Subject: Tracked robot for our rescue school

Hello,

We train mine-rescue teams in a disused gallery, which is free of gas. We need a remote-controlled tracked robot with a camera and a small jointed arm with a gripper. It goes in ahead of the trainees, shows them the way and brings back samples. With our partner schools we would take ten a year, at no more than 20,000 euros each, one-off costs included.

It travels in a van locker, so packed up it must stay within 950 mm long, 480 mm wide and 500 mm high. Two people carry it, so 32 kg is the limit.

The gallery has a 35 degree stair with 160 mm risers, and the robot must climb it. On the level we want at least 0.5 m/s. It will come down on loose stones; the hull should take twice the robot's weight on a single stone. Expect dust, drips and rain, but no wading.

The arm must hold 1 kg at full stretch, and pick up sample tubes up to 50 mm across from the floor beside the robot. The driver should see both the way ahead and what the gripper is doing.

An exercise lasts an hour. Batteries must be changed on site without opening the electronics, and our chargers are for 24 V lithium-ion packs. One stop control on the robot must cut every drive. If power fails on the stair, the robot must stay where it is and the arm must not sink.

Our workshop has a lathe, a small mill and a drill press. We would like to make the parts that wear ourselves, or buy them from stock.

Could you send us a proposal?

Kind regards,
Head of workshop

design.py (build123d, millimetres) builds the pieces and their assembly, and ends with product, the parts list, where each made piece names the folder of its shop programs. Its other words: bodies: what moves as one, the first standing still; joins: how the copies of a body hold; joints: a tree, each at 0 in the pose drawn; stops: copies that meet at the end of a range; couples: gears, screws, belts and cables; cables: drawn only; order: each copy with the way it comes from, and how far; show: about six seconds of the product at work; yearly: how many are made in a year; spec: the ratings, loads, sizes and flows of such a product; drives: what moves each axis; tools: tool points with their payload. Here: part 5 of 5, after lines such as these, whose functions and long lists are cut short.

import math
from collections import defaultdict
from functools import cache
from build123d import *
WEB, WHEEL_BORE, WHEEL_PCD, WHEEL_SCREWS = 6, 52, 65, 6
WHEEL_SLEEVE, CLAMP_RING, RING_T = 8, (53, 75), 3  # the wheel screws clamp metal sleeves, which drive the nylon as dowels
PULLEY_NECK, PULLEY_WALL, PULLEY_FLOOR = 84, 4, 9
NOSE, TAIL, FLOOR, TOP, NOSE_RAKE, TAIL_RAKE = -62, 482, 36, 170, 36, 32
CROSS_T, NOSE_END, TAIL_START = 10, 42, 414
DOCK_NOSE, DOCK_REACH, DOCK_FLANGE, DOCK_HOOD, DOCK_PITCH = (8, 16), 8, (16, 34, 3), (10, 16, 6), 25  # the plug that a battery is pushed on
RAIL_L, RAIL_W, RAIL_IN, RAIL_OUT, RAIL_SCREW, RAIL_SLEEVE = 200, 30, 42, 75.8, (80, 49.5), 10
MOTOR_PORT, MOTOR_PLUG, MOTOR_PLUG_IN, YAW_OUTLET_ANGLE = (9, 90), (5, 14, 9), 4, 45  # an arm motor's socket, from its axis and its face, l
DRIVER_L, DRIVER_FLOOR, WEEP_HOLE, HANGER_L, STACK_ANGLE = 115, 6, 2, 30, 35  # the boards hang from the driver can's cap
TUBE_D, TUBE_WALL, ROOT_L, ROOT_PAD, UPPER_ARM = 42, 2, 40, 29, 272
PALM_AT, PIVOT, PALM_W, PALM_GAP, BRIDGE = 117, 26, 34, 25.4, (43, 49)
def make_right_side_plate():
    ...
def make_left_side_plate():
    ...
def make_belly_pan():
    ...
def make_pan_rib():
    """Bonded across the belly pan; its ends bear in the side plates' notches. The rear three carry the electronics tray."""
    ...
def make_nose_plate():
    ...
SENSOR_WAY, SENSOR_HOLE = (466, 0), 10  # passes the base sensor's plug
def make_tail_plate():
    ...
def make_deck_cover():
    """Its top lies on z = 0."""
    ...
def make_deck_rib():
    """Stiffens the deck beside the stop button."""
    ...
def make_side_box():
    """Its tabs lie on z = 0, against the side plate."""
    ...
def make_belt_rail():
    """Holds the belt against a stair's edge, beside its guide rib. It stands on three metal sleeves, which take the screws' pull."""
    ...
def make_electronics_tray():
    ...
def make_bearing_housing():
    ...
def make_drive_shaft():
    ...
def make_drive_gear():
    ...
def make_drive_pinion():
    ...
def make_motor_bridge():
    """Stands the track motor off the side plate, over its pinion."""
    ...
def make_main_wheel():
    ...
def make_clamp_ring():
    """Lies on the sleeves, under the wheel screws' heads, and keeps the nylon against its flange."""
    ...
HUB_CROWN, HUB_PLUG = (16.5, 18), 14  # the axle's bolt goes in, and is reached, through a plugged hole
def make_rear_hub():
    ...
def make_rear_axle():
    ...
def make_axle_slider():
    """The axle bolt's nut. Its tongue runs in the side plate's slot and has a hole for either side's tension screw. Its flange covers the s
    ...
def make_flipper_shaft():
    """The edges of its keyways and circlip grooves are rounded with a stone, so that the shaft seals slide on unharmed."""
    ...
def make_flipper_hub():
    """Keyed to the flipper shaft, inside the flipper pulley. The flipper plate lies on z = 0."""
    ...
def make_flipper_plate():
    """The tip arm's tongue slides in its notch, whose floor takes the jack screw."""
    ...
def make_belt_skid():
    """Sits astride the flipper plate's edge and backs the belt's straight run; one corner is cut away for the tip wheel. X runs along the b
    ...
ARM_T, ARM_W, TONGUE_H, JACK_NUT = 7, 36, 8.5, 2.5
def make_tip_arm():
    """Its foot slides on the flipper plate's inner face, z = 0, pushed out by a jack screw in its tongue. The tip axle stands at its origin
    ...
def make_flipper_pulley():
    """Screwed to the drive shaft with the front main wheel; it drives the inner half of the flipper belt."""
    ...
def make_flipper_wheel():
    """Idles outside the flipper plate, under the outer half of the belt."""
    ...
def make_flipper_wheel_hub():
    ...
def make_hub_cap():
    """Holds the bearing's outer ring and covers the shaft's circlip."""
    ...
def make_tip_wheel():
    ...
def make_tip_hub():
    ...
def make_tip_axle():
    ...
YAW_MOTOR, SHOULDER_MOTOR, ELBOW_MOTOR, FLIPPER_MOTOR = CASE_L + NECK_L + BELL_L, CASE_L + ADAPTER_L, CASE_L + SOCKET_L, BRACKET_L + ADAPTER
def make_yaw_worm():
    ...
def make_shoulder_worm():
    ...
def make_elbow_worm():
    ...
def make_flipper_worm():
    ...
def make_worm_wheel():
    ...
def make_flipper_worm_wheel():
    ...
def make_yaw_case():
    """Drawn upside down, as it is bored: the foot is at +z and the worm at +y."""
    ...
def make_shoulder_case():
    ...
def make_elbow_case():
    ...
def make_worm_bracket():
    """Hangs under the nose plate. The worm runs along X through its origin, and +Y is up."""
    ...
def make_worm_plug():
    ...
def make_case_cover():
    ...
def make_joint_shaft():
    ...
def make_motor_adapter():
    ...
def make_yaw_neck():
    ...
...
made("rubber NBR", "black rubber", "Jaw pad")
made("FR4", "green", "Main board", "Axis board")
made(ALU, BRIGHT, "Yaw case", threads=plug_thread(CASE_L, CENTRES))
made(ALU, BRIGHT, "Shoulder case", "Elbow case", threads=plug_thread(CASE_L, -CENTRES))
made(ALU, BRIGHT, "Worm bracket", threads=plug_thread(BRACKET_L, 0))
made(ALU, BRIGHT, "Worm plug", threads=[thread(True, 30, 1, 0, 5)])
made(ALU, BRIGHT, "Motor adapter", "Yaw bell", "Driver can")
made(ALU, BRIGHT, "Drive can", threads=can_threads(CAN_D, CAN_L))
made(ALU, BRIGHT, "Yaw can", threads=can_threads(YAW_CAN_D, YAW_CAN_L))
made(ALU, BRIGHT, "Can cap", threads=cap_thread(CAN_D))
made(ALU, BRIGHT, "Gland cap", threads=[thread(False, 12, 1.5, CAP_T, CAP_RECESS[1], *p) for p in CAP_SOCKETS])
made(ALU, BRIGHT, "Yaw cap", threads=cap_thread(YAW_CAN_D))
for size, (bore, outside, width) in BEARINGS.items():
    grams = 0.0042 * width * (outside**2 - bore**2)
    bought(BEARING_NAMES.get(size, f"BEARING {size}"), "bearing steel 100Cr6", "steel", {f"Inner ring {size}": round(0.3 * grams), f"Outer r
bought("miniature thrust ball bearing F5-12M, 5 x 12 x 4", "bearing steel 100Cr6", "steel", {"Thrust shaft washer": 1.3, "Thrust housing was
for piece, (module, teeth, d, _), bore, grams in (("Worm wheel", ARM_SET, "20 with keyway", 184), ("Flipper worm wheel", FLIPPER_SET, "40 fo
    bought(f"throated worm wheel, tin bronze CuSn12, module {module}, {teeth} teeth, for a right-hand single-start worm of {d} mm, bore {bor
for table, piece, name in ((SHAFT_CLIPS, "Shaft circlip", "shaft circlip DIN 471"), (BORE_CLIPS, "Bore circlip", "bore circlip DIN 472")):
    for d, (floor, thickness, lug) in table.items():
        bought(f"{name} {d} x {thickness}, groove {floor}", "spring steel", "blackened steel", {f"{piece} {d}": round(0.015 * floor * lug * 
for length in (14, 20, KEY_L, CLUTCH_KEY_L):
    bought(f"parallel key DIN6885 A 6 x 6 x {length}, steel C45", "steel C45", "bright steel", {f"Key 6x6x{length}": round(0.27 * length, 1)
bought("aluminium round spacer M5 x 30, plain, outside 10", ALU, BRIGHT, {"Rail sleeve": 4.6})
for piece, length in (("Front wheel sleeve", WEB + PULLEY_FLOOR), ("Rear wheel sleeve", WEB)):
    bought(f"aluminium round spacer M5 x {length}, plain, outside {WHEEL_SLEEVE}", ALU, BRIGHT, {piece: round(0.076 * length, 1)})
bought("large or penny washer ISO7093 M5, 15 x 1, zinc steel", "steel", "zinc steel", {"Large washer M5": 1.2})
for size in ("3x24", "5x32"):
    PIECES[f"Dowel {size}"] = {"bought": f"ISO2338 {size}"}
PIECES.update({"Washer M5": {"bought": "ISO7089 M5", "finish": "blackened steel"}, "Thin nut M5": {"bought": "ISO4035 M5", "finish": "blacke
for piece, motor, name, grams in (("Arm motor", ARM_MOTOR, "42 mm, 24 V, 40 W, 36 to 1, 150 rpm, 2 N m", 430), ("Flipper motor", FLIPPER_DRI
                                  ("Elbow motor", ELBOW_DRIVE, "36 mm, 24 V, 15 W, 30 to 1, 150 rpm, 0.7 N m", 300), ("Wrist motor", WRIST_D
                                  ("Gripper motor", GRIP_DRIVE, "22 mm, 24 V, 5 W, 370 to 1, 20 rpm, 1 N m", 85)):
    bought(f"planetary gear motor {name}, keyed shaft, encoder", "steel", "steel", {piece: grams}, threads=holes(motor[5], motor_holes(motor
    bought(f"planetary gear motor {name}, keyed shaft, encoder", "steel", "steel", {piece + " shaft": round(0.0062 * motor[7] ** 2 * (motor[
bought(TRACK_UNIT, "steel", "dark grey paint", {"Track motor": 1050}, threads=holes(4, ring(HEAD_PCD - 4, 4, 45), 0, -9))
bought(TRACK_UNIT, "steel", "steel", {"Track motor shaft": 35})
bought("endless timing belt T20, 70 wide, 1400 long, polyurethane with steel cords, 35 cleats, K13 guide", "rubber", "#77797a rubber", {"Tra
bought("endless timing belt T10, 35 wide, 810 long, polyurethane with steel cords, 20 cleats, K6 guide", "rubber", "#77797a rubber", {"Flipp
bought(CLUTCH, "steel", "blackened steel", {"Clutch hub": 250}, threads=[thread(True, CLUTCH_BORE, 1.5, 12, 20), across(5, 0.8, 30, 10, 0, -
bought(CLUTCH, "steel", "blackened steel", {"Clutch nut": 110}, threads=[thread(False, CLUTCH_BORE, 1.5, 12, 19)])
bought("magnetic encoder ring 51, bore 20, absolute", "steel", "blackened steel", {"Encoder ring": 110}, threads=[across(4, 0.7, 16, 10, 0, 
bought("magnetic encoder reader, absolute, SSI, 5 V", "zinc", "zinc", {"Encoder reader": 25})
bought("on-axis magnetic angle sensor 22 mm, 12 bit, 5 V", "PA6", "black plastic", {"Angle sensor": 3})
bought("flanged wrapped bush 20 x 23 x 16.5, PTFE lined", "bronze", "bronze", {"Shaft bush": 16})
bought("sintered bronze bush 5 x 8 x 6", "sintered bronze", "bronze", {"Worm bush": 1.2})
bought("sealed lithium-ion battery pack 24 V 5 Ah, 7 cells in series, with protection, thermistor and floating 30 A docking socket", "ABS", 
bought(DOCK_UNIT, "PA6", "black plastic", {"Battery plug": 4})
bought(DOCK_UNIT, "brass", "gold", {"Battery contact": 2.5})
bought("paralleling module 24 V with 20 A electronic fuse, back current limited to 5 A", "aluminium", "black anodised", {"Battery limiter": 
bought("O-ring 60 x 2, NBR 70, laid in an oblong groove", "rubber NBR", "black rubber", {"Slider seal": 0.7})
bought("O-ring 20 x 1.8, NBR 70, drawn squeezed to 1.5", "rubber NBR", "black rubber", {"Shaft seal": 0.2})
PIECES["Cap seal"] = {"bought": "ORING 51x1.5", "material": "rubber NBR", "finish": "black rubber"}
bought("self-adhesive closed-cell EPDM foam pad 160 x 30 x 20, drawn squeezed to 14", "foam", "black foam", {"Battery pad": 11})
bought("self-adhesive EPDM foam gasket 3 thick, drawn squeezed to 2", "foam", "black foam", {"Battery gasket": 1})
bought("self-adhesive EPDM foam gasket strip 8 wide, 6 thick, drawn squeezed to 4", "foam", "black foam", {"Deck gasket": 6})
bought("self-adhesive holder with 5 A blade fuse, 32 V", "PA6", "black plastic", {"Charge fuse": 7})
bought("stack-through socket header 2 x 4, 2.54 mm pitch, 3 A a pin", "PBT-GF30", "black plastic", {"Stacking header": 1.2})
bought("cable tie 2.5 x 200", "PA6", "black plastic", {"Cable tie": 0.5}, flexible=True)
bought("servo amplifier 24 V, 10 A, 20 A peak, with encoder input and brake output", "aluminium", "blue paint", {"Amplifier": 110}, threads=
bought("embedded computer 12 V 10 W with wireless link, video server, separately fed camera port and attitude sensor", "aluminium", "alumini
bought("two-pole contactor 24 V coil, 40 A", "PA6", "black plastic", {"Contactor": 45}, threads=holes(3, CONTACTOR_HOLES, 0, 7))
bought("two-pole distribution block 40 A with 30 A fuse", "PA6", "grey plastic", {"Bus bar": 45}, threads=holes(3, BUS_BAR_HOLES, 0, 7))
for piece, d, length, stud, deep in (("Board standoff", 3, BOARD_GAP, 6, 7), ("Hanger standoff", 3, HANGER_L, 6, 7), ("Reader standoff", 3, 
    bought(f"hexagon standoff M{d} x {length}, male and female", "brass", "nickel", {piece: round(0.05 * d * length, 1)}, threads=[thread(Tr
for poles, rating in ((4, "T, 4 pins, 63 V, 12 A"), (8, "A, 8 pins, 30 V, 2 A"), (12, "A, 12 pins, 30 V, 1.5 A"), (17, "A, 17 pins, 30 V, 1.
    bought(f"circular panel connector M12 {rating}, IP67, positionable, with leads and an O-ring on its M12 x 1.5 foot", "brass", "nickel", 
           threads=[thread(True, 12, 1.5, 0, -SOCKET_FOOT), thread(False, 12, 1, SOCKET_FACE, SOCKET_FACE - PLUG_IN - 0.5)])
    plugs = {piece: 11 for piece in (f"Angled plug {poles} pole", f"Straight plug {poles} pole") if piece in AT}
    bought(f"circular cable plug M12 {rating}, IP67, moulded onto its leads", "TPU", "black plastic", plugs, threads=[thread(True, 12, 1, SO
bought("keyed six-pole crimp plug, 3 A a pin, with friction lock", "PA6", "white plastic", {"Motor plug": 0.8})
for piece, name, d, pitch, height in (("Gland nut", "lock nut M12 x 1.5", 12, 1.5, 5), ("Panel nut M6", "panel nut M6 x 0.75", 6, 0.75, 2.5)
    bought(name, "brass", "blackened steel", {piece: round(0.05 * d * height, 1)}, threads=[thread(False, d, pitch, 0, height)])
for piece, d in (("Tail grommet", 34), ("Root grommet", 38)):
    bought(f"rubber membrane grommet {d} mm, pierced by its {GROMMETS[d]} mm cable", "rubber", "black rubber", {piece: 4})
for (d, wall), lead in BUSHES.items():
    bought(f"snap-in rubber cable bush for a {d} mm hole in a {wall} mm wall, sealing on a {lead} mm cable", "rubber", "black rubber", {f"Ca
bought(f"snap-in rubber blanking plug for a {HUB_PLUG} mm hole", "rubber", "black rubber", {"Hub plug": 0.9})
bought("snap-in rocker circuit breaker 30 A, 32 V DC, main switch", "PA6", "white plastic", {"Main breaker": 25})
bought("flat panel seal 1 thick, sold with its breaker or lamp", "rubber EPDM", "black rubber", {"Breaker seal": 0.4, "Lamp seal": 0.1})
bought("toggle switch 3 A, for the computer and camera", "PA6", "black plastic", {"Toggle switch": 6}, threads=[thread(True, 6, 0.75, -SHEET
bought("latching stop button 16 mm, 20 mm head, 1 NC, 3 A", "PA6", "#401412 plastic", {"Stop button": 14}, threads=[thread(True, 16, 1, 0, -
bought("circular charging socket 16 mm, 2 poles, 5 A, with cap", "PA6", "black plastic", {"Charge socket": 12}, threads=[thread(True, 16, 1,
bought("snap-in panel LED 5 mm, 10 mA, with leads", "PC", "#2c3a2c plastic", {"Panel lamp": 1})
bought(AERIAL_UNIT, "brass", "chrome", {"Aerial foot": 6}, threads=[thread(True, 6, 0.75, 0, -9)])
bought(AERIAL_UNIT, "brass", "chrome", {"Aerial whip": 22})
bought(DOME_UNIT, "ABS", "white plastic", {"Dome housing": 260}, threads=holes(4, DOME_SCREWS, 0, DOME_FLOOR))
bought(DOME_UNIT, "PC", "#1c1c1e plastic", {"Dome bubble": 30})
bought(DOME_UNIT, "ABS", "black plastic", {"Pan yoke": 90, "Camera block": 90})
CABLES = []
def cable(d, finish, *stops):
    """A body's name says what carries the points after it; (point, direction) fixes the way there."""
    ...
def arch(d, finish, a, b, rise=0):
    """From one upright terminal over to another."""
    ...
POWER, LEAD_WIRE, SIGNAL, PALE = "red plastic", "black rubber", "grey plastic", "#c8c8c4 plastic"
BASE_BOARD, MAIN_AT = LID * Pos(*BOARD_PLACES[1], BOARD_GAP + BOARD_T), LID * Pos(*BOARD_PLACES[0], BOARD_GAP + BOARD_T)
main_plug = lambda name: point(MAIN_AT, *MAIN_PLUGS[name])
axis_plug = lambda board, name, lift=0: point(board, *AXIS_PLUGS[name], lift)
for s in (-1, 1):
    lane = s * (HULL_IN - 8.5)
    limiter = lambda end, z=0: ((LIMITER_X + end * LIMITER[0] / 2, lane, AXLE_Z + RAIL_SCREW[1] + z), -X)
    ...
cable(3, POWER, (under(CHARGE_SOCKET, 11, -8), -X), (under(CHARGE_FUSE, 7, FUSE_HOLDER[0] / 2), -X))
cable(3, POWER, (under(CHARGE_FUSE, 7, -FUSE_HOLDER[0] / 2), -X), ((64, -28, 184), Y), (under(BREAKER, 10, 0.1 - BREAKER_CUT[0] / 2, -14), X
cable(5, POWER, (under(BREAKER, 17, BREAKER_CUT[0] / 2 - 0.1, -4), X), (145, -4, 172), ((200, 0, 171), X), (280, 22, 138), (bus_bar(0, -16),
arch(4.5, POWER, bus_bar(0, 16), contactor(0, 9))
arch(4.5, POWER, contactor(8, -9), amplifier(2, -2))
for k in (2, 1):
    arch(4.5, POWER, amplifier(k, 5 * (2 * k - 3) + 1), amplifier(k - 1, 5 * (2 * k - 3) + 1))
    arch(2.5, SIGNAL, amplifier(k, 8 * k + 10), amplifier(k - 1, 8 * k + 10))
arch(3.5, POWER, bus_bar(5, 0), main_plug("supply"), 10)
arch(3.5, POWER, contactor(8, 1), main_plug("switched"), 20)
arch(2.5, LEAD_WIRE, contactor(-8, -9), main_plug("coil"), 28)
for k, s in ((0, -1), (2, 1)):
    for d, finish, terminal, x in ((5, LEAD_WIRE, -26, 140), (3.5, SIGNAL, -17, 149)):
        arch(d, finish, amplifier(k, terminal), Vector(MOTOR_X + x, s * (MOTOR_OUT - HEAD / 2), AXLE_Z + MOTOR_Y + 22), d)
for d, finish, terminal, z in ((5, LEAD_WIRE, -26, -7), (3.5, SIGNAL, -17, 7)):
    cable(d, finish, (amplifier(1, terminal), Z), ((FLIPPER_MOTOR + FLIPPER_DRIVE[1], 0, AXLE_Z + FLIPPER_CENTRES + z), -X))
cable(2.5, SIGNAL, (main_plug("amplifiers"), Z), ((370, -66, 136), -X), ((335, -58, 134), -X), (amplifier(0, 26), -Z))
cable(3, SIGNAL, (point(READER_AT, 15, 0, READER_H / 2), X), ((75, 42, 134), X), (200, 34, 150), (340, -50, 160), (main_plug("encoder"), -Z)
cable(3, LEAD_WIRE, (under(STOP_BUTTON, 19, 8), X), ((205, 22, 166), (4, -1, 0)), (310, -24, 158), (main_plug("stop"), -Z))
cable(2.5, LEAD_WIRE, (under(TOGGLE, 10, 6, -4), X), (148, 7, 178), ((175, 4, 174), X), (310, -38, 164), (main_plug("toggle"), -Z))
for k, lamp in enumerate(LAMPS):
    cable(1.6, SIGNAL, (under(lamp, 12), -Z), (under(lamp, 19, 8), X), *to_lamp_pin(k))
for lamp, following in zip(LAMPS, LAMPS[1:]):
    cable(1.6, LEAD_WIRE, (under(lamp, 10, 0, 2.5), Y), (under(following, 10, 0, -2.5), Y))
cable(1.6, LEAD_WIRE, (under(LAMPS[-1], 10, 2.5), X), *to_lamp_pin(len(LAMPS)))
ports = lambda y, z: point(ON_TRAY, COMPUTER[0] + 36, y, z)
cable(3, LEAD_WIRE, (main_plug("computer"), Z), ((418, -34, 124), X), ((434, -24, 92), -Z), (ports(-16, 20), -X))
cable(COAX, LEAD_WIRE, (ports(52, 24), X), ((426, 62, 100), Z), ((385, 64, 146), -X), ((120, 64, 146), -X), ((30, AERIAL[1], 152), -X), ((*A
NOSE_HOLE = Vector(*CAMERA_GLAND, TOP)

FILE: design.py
cable(5, LEAD_WIRE, (ports(-54, 22), X), ((430, -68, 100), Z), ((385, -76, 146), -X), ((230, -64, 144), -X), ((60, -64, 146), -X), ((10, -48, 146), (-3, 2, 0)), (NOSE_HOLE, Z), (NOSE_HOLE + Z * CROSS_T, Z), (-33, -41, 208), ((-54, -45, 238), Z),
      (point(DOME_AT, *DOME_CABLE, -25), UP), (point(DOME_AT, *DOME_CABLE, 0), UP), (point(DOME_AT, *DOME_CABLE, DOME_FLOOR + 4), UP))

# Base axis and the feed to the turret
arch(4, POWER, main_plug("base"), axis_plug(BASE_BOARD, "feed"), 28)
cable(SENSOR_LEAD, SIGNAL, (axis_plug(BASE_BOARD, "sensor", SENSOR_LEAD / 2), -Y), (384, 22, 114), (420, 16, 136), (Vector(*SENSOR_WAY, TOP - 2), Z), (Vector(*SENSOR_WAY, TOP + CROSS_T + 2), Z), (point(YAW_AT, z=30), Z), (point(YAW_AT, z=26.5), Z))
OUTLET = YAW_CAN_AT * YAW_OUTLET
socket_foot = lambda port, y=0: (point(port, 0, y, -SOCKET_FOOT), way(port))
rear_plug = lambda line: (point(REAR_PORTS[line], z=PLUG_L), X)
cap_plug = lambda line, y=0, sign=1: (point(CAP_PORTS[line], PLUG_TAIL, y, PLUG_BEND), way(CAP_PORTS[line], sign, 0, 0))
to_motor = lambda outlet, motor: [(p, -way(outlet)) for p in (point(outlet, z=2), point(place_of(motor) * MOTOR_SOCKET, z=MOTOR_PLUG[2] - MOTOR_PLUG_IN))]
cable(MOTOR_LEAD, PALE, (axis_plug(BASE_BOARD, "motor", MOTOR_LEAD / 2), -Y), ((366, 18, 130), Z), ((410, -20, 166), (1, -1, 0)), socket_foot(REAR_PORTS["base"]))
cable(MOTOR_LEAD, PALE, rear_plug("base"), (574, -58, 136), (618, -26, 164), (point(OUTLET, -22, 0, 24), X), *to_motor(OUTLET, yaw_motor))
cable(MOTOR_LEAD, PALE, (main_plug("turret"), Z), ((424, -14, 138), (2, -1, 0)), socket_foot(REAR_PORTS["feed"]))
cable(MOTOR_LEAD, PALE, rear_plug("feed"), (580, -36, 122), ((660, -22, 98), X), ((688, -10, 135), Z), (672, 34, 200), (596, 70, 250),
      "turret", (542, 86, 300), ((526, 86, 380), Z), cap_plug("feed", sign=-1))
cable(2, POWER, "turret", (axis_plug(BOARDS[0], "feed"), Z), socket_foot(CAP_PORTS["feed"]))

# In the driver can each socket's leads lie flat, side by side: from a board's side-entry plug, up a lane past the flats of the boards above it
for level, name, lane, line, y in ((0, "motor", -11, "shoulder", -1.5), (0, "sensor", 10, "shoulder", 1.5), (1, "motor", -7, "elbow", -1.5), (1, "sensor", 7, "elbow", 1.5), (2, "motor", -3, "hand", 1.5), (3, "motor", 1, "hand", -1.5)):
    board, gap = BOARDS[level], -HARNESS_FLAT - 2
    climb = [(point(board, lane, gap, 7), Z), (point(BOARDS[0], lane, gap, 2), Z)] if level else [(point(board, lane, gap, 7), Z), (point(board, lane, gap + 6, 13), way(board, 0, 1, 0))]
    cable(FLAT_LEAD, SIGNAL, "turret", *[(point(board, lane, v, FLAT_LEAD / 2), way(board, 0, -1, 0)) for v in (AXIS_PLUGS[name][1], gap + 6)], *climb, socket_foot(CAP_PORTS[line], y))


def coil(middle, radius, pitch, start, count):
    """A service loop that hangs in front of the upper arm's root: quarter turns from that angle, which move on along Y."""
    angles = [math.radians(start + 90 * k) for k in range(count)]
    return [(Vector(middle) + Vector(radius * math.cos(a), pitch * k / 4, radius * math.sin(a)), (-math.sin(a), 0, math.cos(a))) for k, a in enumerate(angles)]


# Arm
leaving, entering = cap_plug("shoulder", 0.9), to_motor(SHOULDER_CAN * CAN_OUTLET, shoulder_motor[0])
shift = entering[0][0] - leaving[0]
cable(MOTOR_LEAD, LEAD_WIRE, "turret", leaving, (leaving[0] + shift / 2, (shift.X, 0, shift.Z)), *entering)
cable(SENSOR_LEAD, LEAD_WIRE, "turret", cap_plug("shoulder", -2.6), ((458, 24, 386), (0, -1, -3)), ((456, 6, 330), (0, -1, -3)), (point(SHOULDER_AT, z=32), X), (point(SHOULDER_AT, z=26.5), X))
cable(ELBOW_LEAD, LEAD_WIRE, "turret", cap_plug("elbow", -0.9), ((530, 22, 390), (1, -1, -2)), ((540, 0, 352), (0, -1, -1)), ((543, -46, 304), (0, -1, -2)), ((560, -62, 276), (2, -1, 0)), ((582, -58, 272), (1, 1, 0)),
      "upper arm", (point(UPPER_AT, z=-ROOT_L / 2 - 14), UPPER), (point(UPPER_AT, z=UPPER_ARM - ELBOW_MOTOR - ELBOW_DRIVE[1]), UPPER))
cable(SENSOR_LEAD, SIGNAL, "turret", cap_plug("elbow", 1.9), ((532, 30, 380), (1, -1, -6)), (544, 20, 334), "upper arm", (point(UPPER_AT, -30, 10, 44), UPPER),
      *[(point(UPPER_AT, -TUBE_D / 2 - 0.9, 0, z), UPPER) for z in TIES], (point(ELBOW_AT, 22, 6, 42), UPPER), (point(ELBOW_AT, z=32), X), (point(ELBOW_AT, z=26.5), X))
for k, finish in enumerate((PALE, LEAD_WIRE)):
    by_tube = lambda off, z: (point(UPPER_AT, TUBE_D / 2 + off, 2.6 * k - 1.3, z), UPPER)
    run = ["turret", cap_plug("hand", 2.6 * k - 1.3), ((546 + 3 * k, 14, 388), (1, -3, -2)), ((552 + 3 * k, -36, 354), (0, -2, -3)),
           *coil((576 + 20 * k, -66 - 12 * k, 320), 17 - 2 * k, -5, 180, 6), ((628 + 3 * k, -40 - 3 * k, 312), (1, 2, -1)),
           "upper arm", (point(UPPER_AT, 46, 8 + 3 * k, 20), UPPER), by_tube(1.3, TIES[0]), by_tube(16 - 8 * k, sum(TIES) / 2), by_tube(1.3, TIES[1])]
    if k:
        cable(THIN_LEAD, finish, *run, point(UPPER_AT, 27, 2, 220), "forearm", point(FORE_AT, 0, -31, 12), point(FORE_AT, 28, -12, 34), (point(FORE_AT, 0, 30, 46), -X), (point(FORE_AT, -30, 2, 54), way(FORE_AT, 0, -1, 0)),
              (point(FORE_AT, 4, -34, 58), X), "hand", (point(FORE_AT, 34, -14, SLEEVE_HOLE), way(FORE_AT, 0, 1, 0)), *[(point(FORE_AT, r, 0, SLEEVE_HOLE), -X) for r in (18, 9)], (point(FORE_AT, 2, 0, PALM_AT - GRIP_MOTOR_L - 1.2), -X))
    else:
        cable(THIN_LEAD, finish, *run, point(UPPER_AT, 34, 30, 228), point(UPPER_AT, 46, 72, 276), point(UPPER_AT, 55, 80, 322), "forearm", (point(FORE_AT, z=TAIL_END - 16), FORE), (point(FORE_AT, z=WRIST_MOTOR - WRIST_DRIVE[1]), FORE))

if __name__ == "__main__":
    assembly = Compound(children=[
        *[place * make_flipper_shaft() for place in AT["Flipper shaft"]],  # Flipper shaft
        *[place * make_flipper_worm_wheel() for place in AT["Flipper worm wheel"]],  # Flipper worm wheel
        *[place * make_left_side_plate() for place in AT["Left side plate"]],  # Left side plate
        *[place * make_bearing_housing() for place in AT["Bearing housing"]],  # Bearing housing
        *[place * make_drive_shaft() for place in AT["Drive shaft"]],  # Drive shaft
        *[place * make_belt_rail() for place in AT["Belt rail"]],  # Belt rail
        *[place * make_side_box() for place in AT["Side box"]],  # Side box
        *[place * make_main_wheel() for place in AT["Main wheel"]],  # Main wheel
        *[place * make_flipper_pulley() for place in AT["Flipper pulley"]],  # Flipper pulley
        *[place * make_clamp_ring() for place in AT["Clamp ring"]],  # Clamp ring
        *[place * make_drive_gear() for place in AT["Drive gear"]],  # Drive gear
        *[place * make_motor_bridge() for place in AT["Motor bridge"]],  # Motor bridge
        *[place * make_drive_pinion() for place in AT["Drive pinion"]],  # Drive pinion
        *[place * make_rear_axle() for place in AT["Rear axle"]],  # Rear axle
        *[place * make_rear_hub() for place in AT["Rear hub"]],  # Rear hub
        *[place * make_axle_slider() for place in AT["Axle slider"]],  # Axle slider
        *[place * make_flipper_hub() for place in AT["Flipper hub"]],  # Flipper hub
        *[place * make_flipper_plate() for place in AT["Flipper plate"]],  # Flipper plate
        *[place * make_tip_arm() for place in AT["Tip arm"]],  # Tip arm
        *[place * make_belt_skid() for place in AT["Belt skid"]],  # Belt skid
        *[place * make_tip_axle() for place in AT["Tip axle"]],  # Tip axle
        *[place * make_tip_hub() for place in AT["Tip hub"]],  # Tip hub
        *[place * make_tip_wheel() for place in AT["Tip wheel"]],  # Tip wheel
        *[place * make_flipper_wheel_hub() for place in AT["Flipper wheel hub"]],  # Flipper wheel hub
        *[place * make_flipper_wheel() for place in AT["Flipper wheel"]],  # Flipper wheel
        *[place * make_hub_cap() for place in AT["Hub cap"]],  # Hub cap
        *[place * make_right_side_plate() for place in AT["Right side plate"]],  # Right side plate
        *[place * make_tail_plate() for place in AT["Tail plate"]],  # Tail plate
        *[place * make_nose_plate() for place in AT["Nose plate"]],  # Nose plate
        *[place * make_camera_post() for place in AT["Camera post"]],  # Camera post
        *[place * make_camera_plate() for place in AT["Camera plate"]],  # Camera plate
        *[place * make_worm_bracket() for place in AT["Worm bracket"]],  # Worm bracket
        *[place * make_flipper_worm() for place in AT["Flipper worm"]],  # Flipper worm
        *[place * make_worm_plug() for place in AT["Worm plug"]],  # Worm plug
        *[place * make_motor_adapter() for place in AT["Motor adapter"]],  # Motor adapter
        *[place * make_belly_pan() for place in AT["Belly pan"]],  # Belly pan
        *[place * make_pan_rib() for place in AT["Pan rib"]],  # Pan rib
        *[place * make_electronics_tray() for place in AT["Electronics tray"]],  # Electronics tray
        *[place * make_main_board() for place in AT["Main board"]],  # Main board
        *[place * make_axis_board() for place in AT["Axis board"]],  # Axis board
        *[place * make_deck_cover() for place in AT["Deck cover"]],  # Deck cover
        *[place * make_deck_rib() for place in AT["Deck rib"]],  # Deck rib
        *[place * make_palm() for place in AT["Palm"]],  # Palm
        *[place * make_gripper_worm() for place in AT["Gripper worm"]],  # Gripper worm
        *[place * make_wrist_shaft() for place in AT["Wrist shaft"]],  # Wrist shaft
        *[place * make_finger_gear() for place in AT["Finger gear"]],  # Finger gear
        *[place * make_finger_plate() for place in AT["Finger plate"]],  # Finger plate
        *[place * make_jaw() for place in AT["Jaw"]],  # Jaw
        *[place * make_jaw_pad() for place in AT["Jaw pad"]],  # Jaw pad
        *[place * make_forearm() for place in AT["Forearm"]],  # Forearm
        *[place * make_wrist_spacer() for place in AT["Wrist spacer"]],  # Wrist spacer
        *[place * make_elbow_case() for place in AT["Elbow case"]],  # Elbow case
        *[place * make_elbow_worm() for place in AT["Elbow worm"]],  # Elbow worm
        *[place * make_joint_shaft() for place in AT["Joint shaft"]],  # Joint shaft
        *[place * make_worm_wheel() for place in AT["Worm wheel"]],  # Worm wheel
        *[place * make_case_cover() for place in AT["Case cover"]],  # Case cover
        *[place * make_link_root() for place in AT["Forearm root"]],  # Forearm root
        *[place * make_upper_arm_tube() for place in AT["Upper arm tube"]],  # Upper arm tube
        *[place * make_elbow_socket() for place in AT["Elbow socket"]],  # Elbow socket
        *[place * make_shoulder_case() for place in AT["Shoulder case"]],  # Shoulder case
        *[place * make_shoulder_worm() for place in AT["Shoulder worm"]],  # Shoulder worm
        *[place * make_link_root() for place in AT["Upper arm root"]],  # Upper arm root
        *[place * make_shoulder_spacer() for place in AT["Shoulder spacer"]],  # Shoulder spacer
        *[place * make_drive_can() for place in AT["Drive can"]],  # Drive can
        *[place * make_can_cap() for place in AT["Can cap"]],  # Can cap
        *[place * make_turret_plate() for place in AT["Turret plate"]],  # Turret plate
        *[place * make_driver_can() for place in AT["Driver can"]],  # Driver can
        *[place * make_gland_cap() for place in AT["Gland cap"]],  # Gland cap
        *[place * make_yaw_case() for place in AT["Yaw case"]],  # Yaw case
        *[place * make_yaw_worm() for place in AT["Yaw worm"]],  # Yaw worm
        *[place * make_yaw_neck() for place in AT["Yaw neck"]],  # Yaw neck
        *[place * make_yaw_bell() for place in AT["Yaw bell"]],  # Yaw bell
        *[place * make_yaw_can() for place in AT["Yaw can"]],  # Yaw can
        *[place * make_yaw_cap() for place in AT["Yaw cap"]],  # Yaw cap
        *[place * make_arm_riser() for place in AT["Arm riser"]],  # Arm riser
        *[place * make_key(32) for place in AT["Key 6x6x32"]],  # Key 6x6x32

        *[place * make_clutch_hub() for place in AT["Clutch hub"]],  # Clutch hub
        *[place * make_clutch_nut() for place in AT["Clutch nut"]],  # Clutch nut
        *[place * make_encoder_ring() for place in AT["Encoder ring"]],  # Encoder ring
        *[place * make_inner_ring("6907") for place in AT["Inner ring 6907"]],  # Inner ring 6907
        *[place * make_outer_ring("6907") for place in AT["Outer ring 6907"]],  # Outer ring 6907
        *[place * make_washer(5.3, RAIL_SLEEVE, RAIL_W) for place in AT["Rail sleeve"]],  # Rail sleeve
        *[place * make_washer(5.3, WHEEL_SLEEVE, WEB + PULLEY_FLOOR) for place in AT["Front wheel sleeve"]],  # Front wheel sleeve
        *[place * make_washer(5.3, WHEEL_SLEEVE, WEB) for place in AT["Rear wheel sleeve"]],  # Rear wheel sleeve
        *[place * make_washer(5.3, 15, 1) for place in AT["Large washer M5"]],  # Large washer M5
        *[place * make_battery() for place in AT["Battery"]],  # Battery
        *[place * make_battery_plug() for place in AT["Battery plug"]],  # Battery plug
        *[place * make_dowel(DOCK_PIN[0], DOCK_HOOD[2] + DOCK_TIP + DOCK_PIN[1]) for place in AT["Battery contact"]],  # Battery contact
        *[place * make_battery_limiter() for place in AT["Battery limiter"]],  # Battery limiter
        *[place * make_battery_pad() for place in AT["Battery pad"]],  # Battery pad
        *[place * make_battery_gasket() for place in AT["Battery gasket"]],  # Battery gasket
        *[place * make_bush(20, 23, 15, 30, 1.5) for place in AT["Shaft bush"]],  # Shaft bush
        *[place * make_shaft_seal() for place in AT["Shaft seal"]],  # Shaft seal
        *[place * make_key(14) for place in AT["Key 6x6x14"]],  # Key 6x6x14
        *[place * make_shaft_circlip(35) for place in AT["Shaft circlip 35"]],  # Shaft circlip 35
        *[place * make_track_motor() for place in AT["Track motor"]],  # Track motor
        *[place * make_track_motor_shaft() for place in AT["Track motor shaft"]],  # Track motor shaft
        *[place * make_inner_ring("6004") for place in AT["Inner ring 6004"]],  # Inner ring 6004
        *[place * make_outer_ring("6004") for place in AT["Outer ring 6004"]],  # Outer ring 6004
        *[place * make_bore_circlip(42) for place in AT["Bore circlip 42"]],  # Bore circlip 42
        *[place * make_shaft_circlip(20) for place in AT["Shaft circlip 20"]],  # Shaft circlip 20
        *[place * make_track_belt() for place in AT["Track belt"]],  # Track belt
        *[place * make_cable_bush(HUB_PLUG, HUB_CROWN[1] - HUB_CROWN[0]) for place in AT["Hub plug"]],  # Hub plug
        *[place * make_slider_seal() for place in AT["Slider seal"]],  # Slider seal
        *[place * make_nut(5, 8, JACK_NUT) for place in AT["Thin nut M5"]],  # Thin nut M5
        *[place * make_washer(5.3, 10, 1) for place in AT["Washer M5"]],  # Washer M5
        *[place * make_inner_ring("6000") for place in AT["Inner ring 6000"]],  # Inner ring 6000
        *[place * make_outer_ring("6000") for place in AT["Outer ring 6000"]],  # Outer ring 6000
        *[place * make_bore_circlip(26) for place in AT["Bore circlip 26"]],  # Bore circlip 26
        *[place * make_shaft_circlip(10) for place in AT["Shaft circlip 10"]],  # Shaft circlip 10
        *[place * make_key(25) for place in AT["Key 6x6x25"]],  # Key 6x6x25
        *[place * make_inner_ring("6804") for place in AT["Inner ring 6804"]],  # Inner ring 6804
        *[place * make_outer_ring("6804") for place in AT["Outer ring 6804"]],  # Outer ring 6804
        *[place * make_inner_ring("6904") for place in AT["Inner ring 6904"]],  # Inner ring 6904
        *[place * make_outer_ring("6904") for place in AT["Outer ring 6904"]],  # Outer ring 6904
        *[place * make_flipper_belt() for place in AT["Flipper belt"]],  # Flipper belt
        *[place * make_cable_bush(8, 10) for place in AT["Cable bush 8x10"]],  # Cable bush 8x10
        *[place * make_cable_bush(6, 10) for place in AT["Cable bush 6x10"]],  # Cable bush 6x10
        *[place * make_cable_bush(10, 10) for place in AT["Cable bush 10x10"]],  # Cable bush 10x10
        *[place * make_dome_housing() for place in AT["Dome housing"]],  # Dome housing
        *[place * make_dome_bubble() for place in AT["Dome bubble"]],  # Dome bubble
        *[place * make_pan_yoke() for place in AT["Pan yoke"]],  # Pan yoke
        *[place * make_camera_block() for place in AT["Camera block"]],  # Camera block
        *[place * make_cable_bush(8, 3) for place in AT["Cable bush 8x3"]],  # Cable bush 8x3
        *[place * make_inner_ring("7902") for place in AT["Inner ring 7902"]],  # Inner ring 7902
        *[place * make_outer_ring("7902") for place in AT["Outer ring 7902"]],  # Outer ring 7902
        *[place * make_gear_motor(FLIPPER_DRIVE) for place in AT["Flipper motor"]],  # Flipper motor
        *[place * make_motor_shaft(FLIPPER_DRIVE) for place in AT["Flipper motor shaft"]],  # Flipper motor shaft
        *[place * make_reader_standoff() for place in AT["Reader standoff"]],  # Reader standoff
        *[place * make_encoder_reader() for place in AT["Encoder reader"]],  # Encoder reader
        *[place * make_amplifier() for place in AT["Amplifier"]],  # Amplifier
        *[place * make_contactor() for place in AT["Contactor"]],  # Contactor
        *[place * make_bus_bar() for place in AT["Bus bar"]],  # Bus bar
        *[place * make_computer() for place in AT["Computer"]],  # Computer
        *[place * make_board_standoff() for place in AT["Board standoff"]],  # Board standoff
        *[place * make_board_standoff(HANGER_L) for place in AT["Hanger standoff"]],  # Hanger standoff
        *[place * make_stacking_header() for place in AT["Stacking header"]],  # Stacking header
        *[place * make_socket() for place in AT["Socket 4 pole"]],  # Socket 4 pole
        *[place * make_socket() for place in AT["Socket 8 pole"]],  # Socket 8 pole
        *[place * make_socket() for place in AT["Socket 12 pole"]],  # Socket 12 pole
        *[place * make_socket() for place in AT["Socket 17 pole"]],  # Socket 17 pole
        *[place * make_straight_plug() for place in AT["Straight plug 4 pole"]],  # Straight plug 4 pole
        *[place * make_straight_plug() for place in AT["Straight plug 8 pole"]],  # Straight plug 8 pole
        *[place * make_nut(12, 17, 5) for place in AT["Gland nut"]],  # Gland nut
        *[place * make_breaker() for place in AT["Main breaker"]],  # Main breaker
        *[place * make_lamp() for place in AT["Panel lamp"]],  # Panel lamp
        *[place * make_aerial_foot() for place in AT["Aerial foot"]],  # Aerial foot
        *[place * make_aerial_whip() for place in AT["Aerial whip"]],  # Aerial whip
        *[place * make_breaker_seal() for place in AT["Breaker seal"]],  # Breaker seal
        *[place * make_lamp_seal() for place in AT["Lamp seal"]],  # Lamp seal
        *[place * make_stop_button() for place in AT["Stop button"]],  # Stop button
        *[place * make_charge_socket() for place in AT["Charge socket"]],  # Charge socket
        *[place * make_toggle() for place in AT["Toggle switch"]],  # Toggle switch
        *[place * make_nut(6, 9, 2.5) for place in AT["Panel nut M6"]],  # Panel nut M6
        *[place * make_charge_fuse() for place in AT["Charge fuse"]],  # Charge fuse
        *[place * make_deck_gasket() for place in AT["Deck gasket"]],  # Deck gasket
        *[place * make_nut(16, 19, 3) for place in AT["Panel nut M16"]],  # Panel nut M16
        *[place * make_deck_standoff() for place in AT["Deck standoff"]],  # Deck standoff
        *[place * make_bush(5, 8, 6) for place in AT["Worm bush"]],  # Worm bush
        *[place * make_thrust_race(True) for place in AT["Thrust shaft washer"]],  # Thrust shaft washer
        *[place * make_thrust_race(False) for place in AT["Thrust housing washer"]],  # Thrust housing washer
        *[place * make_gear_motor(GRIP_DRIVE) for place in AT["Gripper motor"]],  # Gripper motor
        *[place * make_motor_shaft(GRIP_DRIVE) for place in AT["Gripper motor shaft"]],  # Gripper motor shaft
        *[place * make_cable_bush(5, 3.5) for place in AT["Cable bush 5x3.5"]],  # Cable bush 5x3.5
        *[place * make_dowel(3, 24) for place in AT["Dowel 3x24"]],  # Dowel 3x24
        *[place * make_dowel(3, 10) for place in AT["Dowel 3x10"]],  # Dowel 3x10
        *[place * make_dowel(4, 10) for place in AT["Dowel 4x10"]],  # Dowel 4x10
        *[place * make_dowel(4, 14) for place in AT["Dowel 4x14"]],  # Dowel 4x14
        *[place * make_dowel(4, 40) for place in AT["Dowel 4x40"]],  # Dowel 4x40
        *[place * make_dowel(5, 32) for place in AT["Dowel 5x32"]],  # Dowel 5x32
        *[place * make_gear_motor(WRIST_DRIVE) for place in AT["Wrist motor"]],  # Wrist motor
        *[place * make_motor_shaft(WRIST_DRIVE) for place in AT["Wrist motor shaft"]],  # Wrist motor shaft
        *[place * make_grommet(34) for place in AT["Tail grommet"]],  # Tail grommet
        *[place * make_angle_sensor() for place in AT["Angle sensor"]],  # Angle sensor
        *[place * make_magnet() for place in AT["Sensor magnet"]],  # Sensor magnet
        *[place * make_key(20) for place in AT["Key 6x6x20"]],  # Key 6x6x20
        *[place * make_gear_motor(ELBOW_DRIVE) for place in AT["Elbow motor"]],  # Elbow motor
        *[place * make_motor_shaft(ELBOW_DRIVE) for place in AT["Elbow motor shaft"]],  # Elbow motor shaft
        *[place * make_arm_motor() for place in AT["Arm motor"]],  # Arm motor
        *[place * make_motor_shaft(ARM_MOTOR) for place in AT["Arm motor shaft"]],  # Arm motor shaft
        *[place * make_cable_bush(8, 2) for place in AT["Cable bush 8x2"]],  # Cable bush 8x2
        *[place * make_motor_plug() for place in AT["Motor plug"]],  # Motor plug
        *[place * make_cap_seal() for place in AT["Cap seal"]],  # Cap seal
        *[place * make_angled_plug() for place in AT["Angled plug 4 pole"]],  # Angled plug 4 pole
        *[place * make_angled_plug() for place in AT["Angled plug 8 pole"]],  # Angled plug 8 pole
        *[place * make_angled_plug() for place in AT["Angled plug 12 pole"]],  # Angled plug 12 pole
        *[place * make_angled_plug() for place in AT["Angled plug 17 pole"]],  # Angled plug 17 pole
        *[place * make_grommet(38) for place in AT["Root grommet"]],  # Root grommet
        *[place * make_cable_tie() for place in AT["Cable tie"]],  # Cable tie
        *[place * make_screw("ISO7380 M3x8") for place in AT["Button screw M3x8"]],  # Button screw M3x8
        *[place * make_screw("ISO7380 M3x16") for place in AT["Button screw M3x16"]],  # Button screw M3x16
        *[place * make_screw("ISO7380 M3x20") for place in AT["Button screw M3x20"]],  # Button screw M3x20
        *[place * make_screw("ISO7380 M4x8") for place in AT["Button screw M4x8"]],  # Button screw M4x8
        *[place * make_screw("ISO7380 M4x10") for place in AT["Button screw M4x10"]],  # Button screw M4x10
        *[place * make_screw("ISO7380 M5x12") for place in AT["Button screw M5x12"]],  # Button screw M5x12
        *[place * make_screw("ISO7380 M5x16") for place in AT["Button screw M5x16"]],  # Button screw M5x16
        *[place * make_screw("ISO7380 M5x25") for place in AT["Button screw M5x25"]],  # Button screw M5x25
        *[place * make_screw("ISO4762 M2.5x8") for place in AT["Cap screw M2.5x8"]],  # Cap screw M2.5x8
        *[place * make_screw("ISO4762 M3x8") for place in AT["Cap screw M3x8"]],  # Cap screw M3x8
        *[place * make_screw("ISO4762 M3x10") for place in AT["Cap screw M3x10"]],  # Cap screw M3x10
        *[place * make_screw("ISO4762 M3x12") for place in AT["Cap screw M3x12"]],  # Cap screw M3x12
        *[place * make_screw("ISO4762 M3x20") for place in AT["Cap screw M3x20"]],  # Cap screw M3x20
        *[place * make_screw("ISO4762 M4x8") for place in AT["Cap screw M4x8"]],  # Cap screw M4x8
        *[place * make_screw("ISO4762 M4x12") for place in AT["Cap screw M4x12"]],  # Cap screw M4x12
        *[place * make_screw("ISO4762 M4x14") for place in AT["Cap screw M4x14"]],  # Cap screw M4x14
        *[place * make_screw("ISO4762 M4x16") for place in AT["Cap screw M4x16"]],  # Cap screw M4x16
        *[place * make_screw("ISO4762 M4x20") for place in AT["Cap screw M4x20"]],  # Cap screw M4x20
        *[place * make_screw("ISO4762 M4x30") for place in AT["Cap screw M4x30"]],  # Cap screw M4x30
        *[place * make_screw("ISO4762 M5x14") for place in AT["Cap screw M5x14"]],  # Cap screw M5x14
        *[place * make_screw("ISO4762 M5x20") for place in AT["Cap screw M5x20"]],  # Cap screw M5x20
        *[place * make_screw("ISO4762 M5x40") for place in AT["Cap screw M5x40"]],  # Cap screw M5x40
        *[place * make_screw("ISO4762 M6x18") for place in AT["Cap screw M6x18"]],  # Cap screw M6x18
        *[place * make_screw("ISO4762 M8x55") for place in AT["Cap screw M8x55"]],  # Cap screw M8x55
        *[place * make_screw("ISO10642 M3x10") for place in AT["Countersunk screw M3x10"]],  # Countersunk screw M3x10
        *[place * make_screw("ISO10642 M4x10") for place in AT["Countersunk screw M4x10"]],  # Countersunk screw M4x10
        *[place * make_screw("ISO10642 M4x12") for place in AT["Countersunk screw M4x12"]],  # Countersunk screw M4x12
        *[place * make_screw("ISO10642 M4x14") for place in AT["Countersunk screw M4x14"]],  # Countersunk screw M4x14
        *[place * make_screw("ISO10642 M4x45") for place in AT["Countersunk screw M4x45"]],  # Countersunk screw M4x45
        *[place * make_screw("ISO10642 M5x16") for place in AT["Countersunk screw M5x16"]],  # Countersunk screw M5x16
        *[place * make_screw("ISO10642 M5x20") for place in AT["Countersunk screw M5x20"]],  # Countersunk screw M5x20
        *[place * make_screw("ISO10642 M6x16") for place in AT["Countersunk screw M6x16"]],  # Countersunk screw M6x16
        *[place * make_screw("ISO4026 M3x4") for place in AT["Set screw M3x4"]],  # Set screw M3x4
        *[place * make_screw("ISO4026 M4x6") for place in AT["Set screw M4x6"]],  # Set screw M4x6
        *[place * make_screw("ISO4026 M5x10") for place in AT["Set screw M5x10"]],  # Set screw M5x10
        *[place * make_hexagon_screw(4, 60) for place in AT["Hexagon screw M4x60"]],  # Hexagon screw M4x60
        *[place * make_hexagon_screw(5, 30) for place in AT["Hexagon screw M5x30"]],  # Hexagon screw M5x30
    ])

product = {
    "name": "Tracked rescue robot with flippers, dome camera and arm",
    "yearly": 10,
    "pieces": PIECES,
    "bodies": {body: [name for name in BODY if BODY[name] == body] for body in dict.fromkeys(["hull", *BODY.values()])},
    "joins": JOINS,
    "joints": sorted(JOINTS, key=lambda joint: ["hull", "flippers", "camera pan", "turret", "upper arm", "forearm", "hand"].index(joint["on"])),
    "stops": STOPS,
    "couples": COUPLES,

    "drives": DRIVES,
    "tools": [{"on": "Palm-1", "at": xyz(point(WORM_AT, z=JAW_ROOT[0])), "payload_kg": 1}],
    # Rails: PACK, two 24 V 5 Ah batteries (29.4 V when full), each on a 30 A docking plug and behind its own limiter: 20 A out, and at most 5 A back from the other battery, the charger or braking.
    #   From there 30 A through the main breaker to the bus bar (5 mm twisted PTFE pairs, 2.5 mm2);
    #   the charge socket lies on the breaker's battery side, behind its own 5 A fuse (3 mm pairs).
    #   DRIVE, 24 V 30 A from the contactor's first pole (4.5 mm twisted PTFE pairs, 2 mm2). Its second pole feeds three fuses of the main board:
    #   TURRET, 24 V 6.3 A (F2, J9), and BASE, 24 V 4 A (F3, J10), each on 10 A VH plugs and cores of 0.75 mm2, beside an RS-485 pair;
    #   and DOME, 12 V 1 A (F4, U3, switched on together with U2), which feeds the camera alone, by a core of its own in J11's cable and through the computer's camera port.
    #   LOGIC, 24 V 2 A through fuse F1; from it 12 V 2 A (U2, behind the toggle switch) and 5 V 0.5 A (U1). Each axis board has a 3.15 A fuse and makes its own 5 V 0.5 A.
    #   The main board also measures its supply: at 24.5 V the computer warns the driver to swing the flippers clear of the battery boxes.
    # Stop button: its contact, on J4, lies in series with the contactor's coil (J3, driver Q1) and so cuts DRIVE, TURRET, BASE and DOME; the brakes of tracks and flippers then fall in.
    #   The arm has no brakes: its single-start worms (4.8 and 5.7 degrees of lead) and the gearheads behind them hold it and the grip.
    # Left track, flipper and right track motor: amplifiers 1, 2 and 3 (10 A, 20 A peak), each by a 5 mm cable, which also feeds its brake, and a 3.5 mm encoder cable; RS-485 from J8.
    # Flipper angle encoder: J7, 3 mm cable. Lamps: J6, a wire each and a common return. Toggle switch: J5. Computer: J11, 3 mm cable; from it the aerial's coaxial lead and the camera's 5 mm cable (DOME, video, pan and tilt).
    # Base motor and encoder: the hull's axis board (4 mm cable from J10), by a 5 mm cable from the tail's 8-pin M12 socket (two pins a motor pole); base angle sensor: 1.6 mm cable through the tail plate.
    # Gripper, wrist, elbow and shoulder: the turret's four axis boards, from the lowest up. J9 feeds the top board's VH plug by a 5 mm cable between two 12 A M12 sockets;
    #   stacking headers (three 3 A pins a pole) feed the others, whose VH sockets stay empty.
    #   Each board measures its motor's current and sets its bridge's limit by a DAC, so a stalled motor keeps its torque limit and a free one its full speed. The turret's limits add up to 4.3 A:
    #   shoulder 2.9 A and base 2 A (5 mm cable, motor cores 0.5 mm2), elbow 1 A (3.6 mm, 0.25 mm2), wrist 0.14 A and gripper 0.22 A (2.4 mm, 0.08 mm2).
    #   The last two are set in steps of 2 mA, on the DAC's 0.55 V reference, and give the gearheads' rated 1 N m: at most 960 N of worm thrust and 4.8 N m a finger. The wrist may draw 0.22 A, 1.8 N m, for a second as it starts.
    #   M12 sockets in the driver can's cap: shoulder 12 pins (three a motor pole), elbow 8, wrist and gripper 17.
    #   Shoulder and elbow angle sensors: 1.6 mm cables to their boards. After each loss of power the wrist finds its zero on its stop, and the gripper on its shut jaws, at a low current limit.
    "cables": CABLES,
    "order": ORDER,
    "show": [
        {"move": {"flippers": -37, "left track": 200, "right track": 200, "camera pan": 60, "camera tilt": 20}, "seconds": 1.5},
        {"move": {"base": 60, "shoulder": 10, "elbow": 150, "upper finger": 14, "camera pan": -150}, "seconds": 2},
        {"move": {"wrist": 90, "upper finger": 3}, "seconds": 0.8},
        {"move": {"base": -60, "shoulder": -70, "elbow": 60, "wrist": -60, "flippers": 21, "left track": 420, "right track": 420}, "seconds": 2},
    ],
    "spec": {"grams": 25000, "volts": 24},
}
